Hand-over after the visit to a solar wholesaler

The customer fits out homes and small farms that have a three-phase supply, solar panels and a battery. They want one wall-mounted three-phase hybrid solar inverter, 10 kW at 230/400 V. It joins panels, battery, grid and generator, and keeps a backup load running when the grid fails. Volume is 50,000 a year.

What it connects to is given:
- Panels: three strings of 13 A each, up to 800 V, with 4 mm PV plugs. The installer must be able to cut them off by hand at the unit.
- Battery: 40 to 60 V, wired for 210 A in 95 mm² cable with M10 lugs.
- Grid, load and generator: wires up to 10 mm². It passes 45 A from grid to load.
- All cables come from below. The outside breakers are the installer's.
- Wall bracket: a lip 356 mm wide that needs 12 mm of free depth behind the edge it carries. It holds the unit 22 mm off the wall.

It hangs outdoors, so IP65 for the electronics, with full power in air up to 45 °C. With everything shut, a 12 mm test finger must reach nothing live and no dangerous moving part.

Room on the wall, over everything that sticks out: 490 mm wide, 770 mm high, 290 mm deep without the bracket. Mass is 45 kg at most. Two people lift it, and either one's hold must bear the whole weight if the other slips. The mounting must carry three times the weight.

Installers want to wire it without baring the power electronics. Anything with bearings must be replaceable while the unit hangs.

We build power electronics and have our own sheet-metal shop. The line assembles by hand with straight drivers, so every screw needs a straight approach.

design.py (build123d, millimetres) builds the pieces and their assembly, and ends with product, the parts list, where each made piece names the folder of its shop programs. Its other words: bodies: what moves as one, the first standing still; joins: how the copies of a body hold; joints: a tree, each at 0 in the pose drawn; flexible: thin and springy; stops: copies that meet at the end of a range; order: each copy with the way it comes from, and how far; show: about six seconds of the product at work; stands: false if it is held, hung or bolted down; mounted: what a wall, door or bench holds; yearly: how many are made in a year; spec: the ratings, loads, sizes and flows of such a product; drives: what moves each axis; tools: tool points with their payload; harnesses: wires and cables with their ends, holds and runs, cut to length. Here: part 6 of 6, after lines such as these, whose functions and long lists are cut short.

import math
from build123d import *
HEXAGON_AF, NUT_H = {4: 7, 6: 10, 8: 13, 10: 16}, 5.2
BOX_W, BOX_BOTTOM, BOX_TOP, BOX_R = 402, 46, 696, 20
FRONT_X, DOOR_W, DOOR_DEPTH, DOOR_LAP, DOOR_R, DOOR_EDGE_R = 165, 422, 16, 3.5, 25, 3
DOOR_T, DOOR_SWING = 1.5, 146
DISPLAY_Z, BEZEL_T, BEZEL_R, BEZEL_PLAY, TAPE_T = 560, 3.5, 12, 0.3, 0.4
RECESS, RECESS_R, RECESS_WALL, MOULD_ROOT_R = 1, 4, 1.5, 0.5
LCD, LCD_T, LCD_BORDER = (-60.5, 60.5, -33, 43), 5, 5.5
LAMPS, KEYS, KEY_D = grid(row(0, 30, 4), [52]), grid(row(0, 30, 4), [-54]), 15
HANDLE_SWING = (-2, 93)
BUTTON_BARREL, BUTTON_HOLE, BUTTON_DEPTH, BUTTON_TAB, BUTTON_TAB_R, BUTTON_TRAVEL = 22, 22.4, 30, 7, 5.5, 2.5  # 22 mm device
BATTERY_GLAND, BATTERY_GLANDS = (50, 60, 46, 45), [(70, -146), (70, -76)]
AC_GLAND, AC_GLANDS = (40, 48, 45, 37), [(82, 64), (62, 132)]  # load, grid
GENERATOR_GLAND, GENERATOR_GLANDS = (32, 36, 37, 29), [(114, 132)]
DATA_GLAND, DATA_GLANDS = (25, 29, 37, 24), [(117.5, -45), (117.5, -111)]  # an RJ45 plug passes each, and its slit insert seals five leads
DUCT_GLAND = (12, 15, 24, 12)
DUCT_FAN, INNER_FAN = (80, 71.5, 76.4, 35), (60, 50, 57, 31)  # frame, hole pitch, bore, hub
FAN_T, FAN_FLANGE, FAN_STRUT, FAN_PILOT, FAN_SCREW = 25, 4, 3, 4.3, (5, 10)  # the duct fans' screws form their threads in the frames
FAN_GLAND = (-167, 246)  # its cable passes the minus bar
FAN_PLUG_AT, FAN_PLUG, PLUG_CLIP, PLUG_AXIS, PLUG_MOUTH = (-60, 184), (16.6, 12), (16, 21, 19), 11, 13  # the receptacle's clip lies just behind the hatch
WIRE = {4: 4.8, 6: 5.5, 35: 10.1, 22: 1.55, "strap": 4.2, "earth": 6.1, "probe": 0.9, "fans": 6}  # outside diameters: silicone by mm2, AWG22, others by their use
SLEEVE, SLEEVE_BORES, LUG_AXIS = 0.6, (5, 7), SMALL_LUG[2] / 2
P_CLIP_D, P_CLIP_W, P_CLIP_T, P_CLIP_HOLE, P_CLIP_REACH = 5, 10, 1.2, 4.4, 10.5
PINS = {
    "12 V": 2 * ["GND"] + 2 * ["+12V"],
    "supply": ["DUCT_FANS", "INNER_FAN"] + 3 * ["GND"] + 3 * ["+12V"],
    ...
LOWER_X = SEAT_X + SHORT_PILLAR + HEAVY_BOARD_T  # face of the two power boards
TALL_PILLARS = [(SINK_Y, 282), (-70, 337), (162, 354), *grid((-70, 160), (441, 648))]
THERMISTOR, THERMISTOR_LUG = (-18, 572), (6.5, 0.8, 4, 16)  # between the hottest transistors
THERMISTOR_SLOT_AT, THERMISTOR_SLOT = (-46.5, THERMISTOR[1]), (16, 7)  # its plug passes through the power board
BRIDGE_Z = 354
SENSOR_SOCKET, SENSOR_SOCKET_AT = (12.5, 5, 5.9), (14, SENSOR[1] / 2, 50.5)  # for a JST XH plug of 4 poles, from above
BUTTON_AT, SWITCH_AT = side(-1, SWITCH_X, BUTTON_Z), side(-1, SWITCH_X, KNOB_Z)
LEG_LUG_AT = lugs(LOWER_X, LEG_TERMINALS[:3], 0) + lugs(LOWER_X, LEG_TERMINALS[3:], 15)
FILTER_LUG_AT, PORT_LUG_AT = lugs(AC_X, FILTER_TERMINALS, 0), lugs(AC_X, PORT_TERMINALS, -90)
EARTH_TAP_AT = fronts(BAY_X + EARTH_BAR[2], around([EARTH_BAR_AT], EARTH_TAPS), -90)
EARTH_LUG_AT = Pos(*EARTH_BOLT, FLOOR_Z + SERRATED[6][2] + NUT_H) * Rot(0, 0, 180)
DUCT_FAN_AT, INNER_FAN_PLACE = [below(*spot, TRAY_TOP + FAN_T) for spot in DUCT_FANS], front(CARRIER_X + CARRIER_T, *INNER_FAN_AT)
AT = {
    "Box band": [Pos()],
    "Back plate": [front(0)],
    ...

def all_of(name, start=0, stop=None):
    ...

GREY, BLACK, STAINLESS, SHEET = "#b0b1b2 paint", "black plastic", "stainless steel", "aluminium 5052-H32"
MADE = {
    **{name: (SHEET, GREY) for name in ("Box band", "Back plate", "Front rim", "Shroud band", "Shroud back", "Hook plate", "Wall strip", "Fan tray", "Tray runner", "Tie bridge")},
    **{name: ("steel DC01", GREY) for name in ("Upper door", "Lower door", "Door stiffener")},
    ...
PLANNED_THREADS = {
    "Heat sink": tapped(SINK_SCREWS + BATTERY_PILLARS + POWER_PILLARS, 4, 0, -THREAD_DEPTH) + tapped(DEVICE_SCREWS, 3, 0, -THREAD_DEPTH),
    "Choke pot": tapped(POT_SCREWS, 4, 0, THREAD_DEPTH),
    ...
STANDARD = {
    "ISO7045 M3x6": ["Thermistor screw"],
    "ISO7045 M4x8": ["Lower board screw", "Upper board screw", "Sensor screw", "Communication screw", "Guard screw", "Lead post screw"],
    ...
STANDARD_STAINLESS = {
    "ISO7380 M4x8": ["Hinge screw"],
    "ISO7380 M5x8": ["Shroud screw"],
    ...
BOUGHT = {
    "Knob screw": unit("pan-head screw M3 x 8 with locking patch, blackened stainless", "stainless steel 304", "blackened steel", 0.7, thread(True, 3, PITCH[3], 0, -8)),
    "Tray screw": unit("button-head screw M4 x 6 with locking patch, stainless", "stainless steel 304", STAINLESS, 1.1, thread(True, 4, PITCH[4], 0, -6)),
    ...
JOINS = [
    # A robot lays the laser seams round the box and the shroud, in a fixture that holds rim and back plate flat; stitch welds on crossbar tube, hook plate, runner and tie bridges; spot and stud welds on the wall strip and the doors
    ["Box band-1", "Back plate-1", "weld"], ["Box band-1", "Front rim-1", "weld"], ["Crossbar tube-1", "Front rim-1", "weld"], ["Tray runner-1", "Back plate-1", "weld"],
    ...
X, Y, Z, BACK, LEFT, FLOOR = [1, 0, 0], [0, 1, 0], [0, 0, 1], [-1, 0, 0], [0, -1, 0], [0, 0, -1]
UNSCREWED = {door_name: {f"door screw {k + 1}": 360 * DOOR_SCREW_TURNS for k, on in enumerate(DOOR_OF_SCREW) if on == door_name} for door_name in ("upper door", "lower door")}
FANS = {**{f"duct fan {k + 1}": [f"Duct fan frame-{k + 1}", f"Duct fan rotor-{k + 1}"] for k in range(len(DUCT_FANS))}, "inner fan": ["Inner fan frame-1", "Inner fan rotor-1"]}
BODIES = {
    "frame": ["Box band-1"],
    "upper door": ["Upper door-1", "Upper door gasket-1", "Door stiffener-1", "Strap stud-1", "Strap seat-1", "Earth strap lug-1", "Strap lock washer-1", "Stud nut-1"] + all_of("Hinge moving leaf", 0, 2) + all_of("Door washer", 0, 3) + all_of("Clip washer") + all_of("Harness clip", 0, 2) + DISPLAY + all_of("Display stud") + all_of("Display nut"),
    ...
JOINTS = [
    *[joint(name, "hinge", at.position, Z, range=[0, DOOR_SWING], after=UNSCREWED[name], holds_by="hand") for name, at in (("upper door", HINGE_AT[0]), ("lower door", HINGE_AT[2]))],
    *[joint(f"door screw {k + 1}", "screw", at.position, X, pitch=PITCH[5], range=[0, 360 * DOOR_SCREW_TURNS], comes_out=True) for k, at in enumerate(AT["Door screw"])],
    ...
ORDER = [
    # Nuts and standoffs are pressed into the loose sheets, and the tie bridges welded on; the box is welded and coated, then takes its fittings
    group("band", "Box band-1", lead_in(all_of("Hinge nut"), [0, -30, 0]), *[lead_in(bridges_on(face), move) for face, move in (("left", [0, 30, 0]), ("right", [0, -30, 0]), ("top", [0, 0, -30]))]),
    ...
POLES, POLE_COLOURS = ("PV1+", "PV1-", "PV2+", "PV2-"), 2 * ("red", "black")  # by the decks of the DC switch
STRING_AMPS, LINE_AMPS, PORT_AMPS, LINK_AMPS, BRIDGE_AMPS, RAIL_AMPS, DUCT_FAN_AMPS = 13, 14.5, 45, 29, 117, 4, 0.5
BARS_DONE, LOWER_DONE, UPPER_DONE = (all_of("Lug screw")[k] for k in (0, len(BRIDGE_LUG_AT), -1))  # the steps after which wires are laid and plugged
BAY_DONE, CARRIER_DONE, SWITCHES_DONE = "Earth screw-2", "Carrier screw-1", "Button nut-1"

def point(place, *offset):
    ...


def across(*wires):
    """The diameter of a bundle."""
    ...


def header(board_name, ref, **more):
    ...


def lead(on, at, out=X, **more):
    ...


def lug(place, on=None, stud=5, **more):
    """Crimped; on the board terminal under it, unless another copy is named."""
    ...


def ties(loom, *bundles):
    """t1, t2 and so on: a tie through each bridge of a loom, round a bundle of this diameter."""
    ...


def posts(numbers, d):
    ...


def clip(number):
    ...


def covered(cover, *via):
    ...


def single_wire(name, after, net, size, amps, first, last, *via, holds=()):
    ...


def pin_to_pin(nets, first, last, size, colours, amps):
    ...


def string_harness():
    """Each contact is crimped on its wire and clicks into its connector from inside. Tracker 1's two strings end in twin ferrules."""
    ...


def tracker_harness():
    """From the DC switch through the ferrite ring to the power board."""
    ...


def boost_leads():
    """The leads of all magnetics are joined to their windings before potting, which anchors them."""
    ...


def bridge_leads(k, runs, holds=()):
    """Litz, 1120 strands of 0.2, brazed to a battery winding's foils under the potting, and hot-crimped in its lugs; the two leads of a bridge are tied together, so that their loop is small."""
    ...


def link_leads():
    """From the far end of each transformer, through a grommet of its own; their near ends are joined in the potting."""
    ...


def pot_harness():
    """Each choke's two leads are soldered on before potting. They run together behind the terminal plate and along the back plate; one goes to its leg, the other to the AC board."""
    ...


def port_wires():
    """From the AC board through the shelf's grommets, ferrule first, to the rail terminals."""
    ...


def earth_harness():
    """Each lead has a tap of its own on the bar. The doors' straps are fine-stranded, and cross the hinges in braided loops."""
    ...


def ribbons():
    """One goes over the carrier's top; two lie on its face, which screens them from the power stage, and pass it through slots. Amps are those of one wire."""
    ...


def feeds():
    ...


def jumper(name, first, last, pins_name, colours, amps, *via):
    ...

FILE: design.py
def thermistor_harness():
    """Both come with sleeved leads and plugs, which pass the power board's slot and the chokes' grommet."""
    one, both, size = across("probe", "probe") + SLEEVE, across(*4 * ["probe"]) + SLEEVE, "AWG26 PTFE"
    ends = {"sink": lead("Sink thermistor-1", point(AT["Sink thermistor"][0], THERMISTOR_LUG[3], 0, THERMISTOR_LUG[2] / 2), LEFT, row=Z, pitch=1),
            "chokes": lead("Choke thermistor-1", AT["Choke thermistor"][0].position, row=Z, pitch=1),
            "sink plug": header("Control board", "J7", after=UPPER_DONE), "chokes plug": header("Control board", "J8", after=UPPER_DONE)}
    y, z = TALL_PILLARS[5]
    return {"name": "Thermistors", "after": LOWER_DONE, "ends": ends,
            "holds": {**ties("thermistors", one, one, both, both), "pillar": {"tie": "Tall pillar-6", "at": [LOWER_X + 36, y, round(z - (HEXAGON_AF[4] + one) / 2, 2)], "along": X}},
            "runs": [covered("sleeve", *via) for via in (["chokes", 50, [10, -176, 624], "t1", 68, "t2", 100, "t3", 65, "t4", 110, [75, 40, 682], [108, 46, 676], "chokes plug"],
                                                         ["sink", 145, [LOWER_X, *THERMISTOR_SLOT_AT], [54, -49, 584], [62, -66, 634], "pillar", 75, [36, -82, 660], "t3"],
                                                         ["t4", 122, [70, 58, 682], [108, 64, 676], "sink plug"])],
            "wires": [[PINS[name][pin - 1], f"{name}.{k}", f"{name} plug.{pin}", f"{size} {colour}", 0.001] for name in ("sink", "chokes") for k, pin, colour in ((1, 1, "yellow"), (2, len(PINS[name]), "violet"))]}


def signal_harness():
    """Up the carrier's ledge and along the gap between the upper boards. The sensor cable's screen is grounded on pin 5 of the control board's header only."""
    tabs = {str(k + 1): point(BUTTON_AT * Rot(0, 0, turn), BUTTON_TAB_R, 0, -BUTTON_DEPTH) for k, turn in enumerate((0, 180, 90, 270))}  # contact, lamp
    sensor, (one, both) = AT["Battery current sensor"][0], (bore + 2 * SLEEVE for bore in SLEEVE_BORES)
    return {"name": "Button and sensor", "after": SWITCHES_DONE, "holds": ties("signals", one, *3 * [both]),
            "ends": {"button": {"on": "Button body-1", "by": "spade 2.8", "at": point(BUTTON_AT, 0, 0, -BUTTON_DEPTH), "out": Y, "pins": tabs},
                     "sensor": {"on": "Battery current sensor-1", "by": "JST XH 4", "at": point(sensor, *SENSOR_SOCKET_AT), "out": Z, "row": Y, "after": "Sensor screw-1"},
                     "button plug": header("Control board", "J9", after=UPPER_DONE, keyed="its housing and header are black, and those for 12 V white"), "sensor plug": header("Control board", "J10", after=UPPER_DONE)},
            "runs": [covered("sleeve", "sensor", 107, "t1", 80, "t2"), covered("sleeve", "button", 80, "t2", 70, "t3", 82, "t4", 115, [110, -2, 506], "button plug"),
                     ["t4", 145, [118, -28, 503], [128, 4, 531], "sensor plug"]],
            "wires": pin_to_pin(PINS["button"], "button", "button plug", "AWG22", "yellow violet red black", (0.001, 0.001, 0.02, 0.02)),
            "cables": [{"kind": "3x0.14 screened cable", "from": "sensor", "to": "sensor plug",
                        "cores": [[net, str(k + 1), str(k + 1), colour, 0.025] for k, (net, colour) in enumerate(zip(PINS["sensor"], ("brown", "white", "green")))]}]}


def fan_plug(way, **more):
    """Half of the sealed pair in the clip on the tray."""
    return {"on": "Plug clip-1", "by": "Deutsch DTM 6", "at": point(AT["Plug clip"][0], PLUG_MOUTH, 0, PLUG_AXIS), "out": way, "row": Y, **more}


def fan_tray_harness():
    """The fans' own leads, tied through a corner of each frame, in one receptacle."""
    corner = DUCT_FAN[1] / 2
    ends = {f"fan {k + 1}": lead(f"Duct fan frame-{k + 1}", point(at * Rot(0, 0, 15), 0, -DUCT_FAN[0] / 2, FAN_FLANGE + 2), Y, row=Z, pitch=1.6) for k, at in enumerate(DUCT_FAN_AT)}
    return {"name": "Fan tray", "after": "Plug clip-1", "ends": {**ends, "plug": fan_plug(BACK, mates="Duct fans.plug")},
            "holds": {f"t{k + 1}": {"tie": f"Duct fan frame-{k + 1}", "at": point(at, corner, 1 - DUCT_FAN[0] / 2, FAN_FLANGE + across(*2 * (k + 1) * [22]) / 2), "along": Y} for k, at in enumerate(DUCT_FAN_AT)},
            "runs": [*[[name, 27, f"t{k + 1}"] for k, name in enumerate(ends)], ["t1", 93, "t2", 93, "t3", 42, "plug"]],
            "wires": [[net, f"fan {k // 2 + 1}.{k % 2 + 1}", f"plug.{k + 1}", f"AWG22 {POLE_COLOURS[k % 2]}", DUCT_FAN_AMPS] for k, net in enumerate(PINS["duct fans"])]}


def duct_fan_harness():
    """Through the duct gland and up the left wall. Its jacket ends in a glued boot behind the hatch; the cores' loop lets the plug come out with the tray."""
    colours, holds = "white brown green yellow grey pink", ties("fans", *7 * [WIRE["fans"]])
    x, y, z = holds["t1"]["at"]
    holds["gland"] = {"by": "Duct gland-1", "at": point(AT["Duct gland"][0], 0, 0, DUCT_GLAND[2] - 7), "along": X}
    return {"name": "Duct fans", "after": "Sink screw-1", "holds": holds,
            "ends": {"plug": fan_plug(X, mates="Fan tray.plug", fitted_in_place=True), "boot": {"by": "strip", "at": [x, y + 22, z], "along": Y},
                     "supply": header("Supply board", "J5", after=UPPER_DONE)},
            "runs": [covered("braid", "plug", 130, [-12, 190, 238], [-45, 185, 246], [-35, 162, 246], "boot"), covered("shrink", "boot", 22, "t1"),
                     ["t1", 100, "t2", 100, "t3", 128, [-48, -138, z], "gland", 122, [30, FAN_GLAND[0], z], "t4", 90, "t5", 122, [96, -191, 430], "t6", 82, "t7", 146, [130, -165, 596], [128, -110, 600], "supply"]],
            "wires": pin_to_pin(PINS["duct fans"], "boot", "plug", "0.34 mm2", colours, 6 * [DUCT_FAN_AMPS]),
            "cables": [{"kind": "6x0.34 PUR cable", "from": "supply", "to": "boot",
                        "cores": [[net, str(k + 1), str(k + 1), colour, DUCT_FAN_AMPS] for k, (net, colour) in enumerate(zip(PINS["duct fans"], colours.split()))]}]}


def inner_fan_harness():
    return {"name": "Inner fan", "after": UPPER_DONE, "runs": [covered("twisted", "fan", 65, [112, -88, 620], "supply")],
            "ends": {"fan": lead("Inner fan frame-1", point(INNER_FAN_PLACE, INNER_FAN[0] / 2 - 2, -15, FAN_T), row=Z, pitch=1.4), "supply": header("Supply board", "J6")},
            "wires": pin_to_pin(PINS["inner fan"], "fan", "supply", "AWG24", "red black", 2 * [0.15])}


def display_harness():
    """Loose fine-stranded wires in a braid, which runs down beside the hinges and takes the door's swing as twist."""
    return {"name": "Display", "after": "Hinge screw-4", "ends": {"control": header("Control board", "J5"), "display": header("Display board", "J1")},
            "holds": {**ties("display", P_CLIP_D), "c1": clip(1), "c2": clip(2)},
            "runs": [covered("braid", "control", 75, [122, 170, 640], "t1", 175, [128, 150, 545], "c1", 108, "c2", 100, [140, 40, 474], "display")],
            "wires": pin_to_pin(PINS["display"], "control", "display", "AWG22 flex", "red black white black yellow black", (0.5, 0.2, 0.01, 0.2, 0.01, 0.2))}


def tail(name, ways, ref, start, out, *via):
    """The flat tail of LCD or keypad, through its slot in the display board."""
    return {"name": f"{name} tail", "after": "Display screw-1", "ends": {"unit": lead(f"{name}-1", start, out, row=Y), "board": header("Display board", ref)},
            "runs": [["unit", *via, "board"]], "cables": [{"kind": f"FFC {ways}-way 1.0 pitch", "from": "unit", "to": "board", "amps": 0.1}]}


HARNESSES = [
    string_harness(), tracker_harness(), *boost_leads(), *link_leads(),
    bridge_leads(1, [covered("ties", "coil", 56, "fork"), ["fork", 68, "A"], ["fork", 126, [60, -70, 350], "B"]], {"fork": {"at": [46, -134, 349], "along": [1, 1, 0]}}),
    bridge_leads(2, [covered("ties", "coil", 100, [28, -145, 369], "post 1"), covered("ties", "post 1", 122, [59, -26, 371], "post 2") | {"dressed": True},
                     ["post 2", 44, "A"], ["post 2", 101, [62, 75, BRIDGE_Z], "B"]], posts((1, 2), across(35, 35))),
    pot_harness(),
    single_wire("Neutral", LOWER_DONE, "MID>IN_N", "4 mm2 silicone blue", LINE_AMPS, lug(LEG_LUG_AT[3]), lug(FILTER_LUG_AT[3], after=UPPER_DONE), 125, [50, 178, 462], [80, 191, 468]),
    *port_wires(),
    single_wire("Box earth", BAY_DONE, "PE", "10 mm2 green-yellow", 0, lug(EARTH_TAP_AT[6], "Earth bar-1"), lug(EARTH_LUG_AT, "Earth bolt-1", 6), 62, [26, 158, 72]), earth_harness(),
    *ribbons(), *feeds(),
    jumper("Link 12 V", ("Link supply board", "J2"), ("Supply board", "J2"), "12 V", "black black red red", 4 * [RAIL_AMPS / 2], 80, [116, -50, 594]),
    jumper("Mains 12 V", ("Mains supply board", "J2"), ("Supply board", "J3"), "12 V", "black black red red", 4 * [RAIL_AMPS / 2], 125, [124, -140, 558], [124, -100, 572]),
    jumper("Control supply", ("Supply board", "J4"), ("Control board", "J6"), "supply", "blue yellow black black black red red red", 2 * [0.001] + 6 * [1.3], 85),
    thermistor_harness(), signal_harness(), fan_tray_harness(), duct_fan_harness(), inner_fan_harness(), display_harness(),
    tail("LCD", 10, "J2", (FRONT_X - BEZEL_T - 1, 0, DISPLAY_Z + LCD[2]), FLOOR, 18),
    tail("Keypad", 6, "J3", (FRONT_X - RECESS, 0, DISPLAY_Z + KEYS[0][1]), BACK, 20),
]

product = {
    "name": "Three-phase hybrid solar inverter, 10 kW, wall-mounted",
    "yearly": 50000,
    "pieces": {
        **{name: {"folder": name.replace("Mains", "Link").lower().replace(" ", "_"), "material": material, "finish": finish, **({"threads": PLANNED_THREADS[name]} if name in PLANNED_THREADS else {}),
                  **({"flexible": True} if name == "Winding barrier" else {})}
           for name, (material, finish) in MADE.items()},
        **{name: {"bought": size} for size, names in STANDARD.items() for name in names},
        **{name: {"bought": size, "finish": STAINLESS} for size, names in STANDARD_STAINLESS.items() for name in names},
        **BOUGHT,
    },
    "bodies": BODIES,
    "joins": JOINS,
    "joints": JOINTS,

    "stops": [
        *[{"joint": name, "at": at, "between": [f"Handle-{k}", f"Handle post-{2 * k}"]} for k, name in ((1, "left handle"), (2, "right handle")) for at in HANDLE_SWING],
        *[{"joint": name.lower(), "at": DOOR_SWING, "between": [f"{name}-1", f"Hinge screw-{k}"]} for k, name in ((1, "Upper door"), (5, "Lower door"))],
    ],
    "drives": [{"joint": name, "by": parts, "rated": 0.002 if name == "inner fan" else 0.006, "peak": 0.004 if name == "inner fan" else 0.012,
                "speed": 6 * (4500 if name == "inner fan" else 5600), "brake": False} for name, parts in FANS.items()],
    "tools": [],  # it carries no work
    "harnesses": HARNESSES,
    "order": ORDER,
    "show": [
        {"move": {"left handle": 90, "right handle": 90}, "seconds": 0.8},
        {"move": {"left handle": 0, "right handle": 0, **UNSCREWED["upper door"], **UNSCREWED["lower door"]}, "seconds": 0.8},
        {"move": {"lower door": 100, "upper door": 100}, "seconds": 1.6},
        {"move": {"lower door": 0, "upper door": 0}, "seconds": 1.2},
        {"move": {name: 0 for screws in UNSCREWED.values() for name in screws}, "seconds": 0.5},
        {"move": {"dc switch": 90}, "seconds": 0.5},
        {"move": {"power button": BUTTON_TRAVEL}, "seconds": 0.3},
        {"move": {name: 1440 for name in FANS}, "light": True, "seconds": 1.3, "steady": True},
    ],
    "stands": False,
    # It hangs by the hook plate's two seats on a wall bracket, whose lip is 356 or wider, and leans on it with the strip, 22 off the wall, so that the outlet blows free; the bracket is left out
    "mounted": ["Shroud back-1", "Wall strip-1"],
    "spec": {
        "size": [257, None, 699.5],
        "grams": 33600,
        "volts": 400, "amps": 14.5, "hz": 50, "ka": 6, "bil_kv": 4, "watts": 10000, "watts_lost": 650, "cooling": "AF", "ip": "IP65",  # fault current and loss, from the battery, are estimates
        "use": "outdoor", "celsius": [-40, 60], "ambient": 45,
        "loads": [{"on": handle, "newtons": 726, "way": Z} for handle in all_of("Handle")],  # each bears the whole 37 kg, doubled as it comes suddenly
        "mates": [
            ["Box band-1", "gland hole M50", [*BATTERY_GLANDS[0], BOX_BOTTOM], FLOOR],
            ["Box band-1", "gland hole M40", [*AC_GLANDS[1], BOX_BOTTOM], FLOOR],
            ["Box band-1", "gland hole M32", [*GENERATOR_GLANDS[0], BOX_BOTTOM], FLOOR],
            ["Box band-1", "gland hole M25", [*DATA_GLANDS[0], BOX_BOTTOM], FLOOR],
            ["Box band-1", "22 mm hole", list(BUTTON_AT.position), LEFT],
            ["PV plus connector-1", "PV female"], ["PV minus connector-1", "PV male"],
            ["Pole bolt-1", "stud M10"], ["Pole bolt-2", "stud M10"], ["Battery fuse-1", "strip fuse 50.8"],
            ["DIN rail-1", "DIN rail"], ["Rail terminal-1", "DIN foot"],
        ],
        "swap": {"pull": Z, "grip": "Handle-1", "release": "lifts off the wall bracket", "live": False, "tools": True},
    },
}
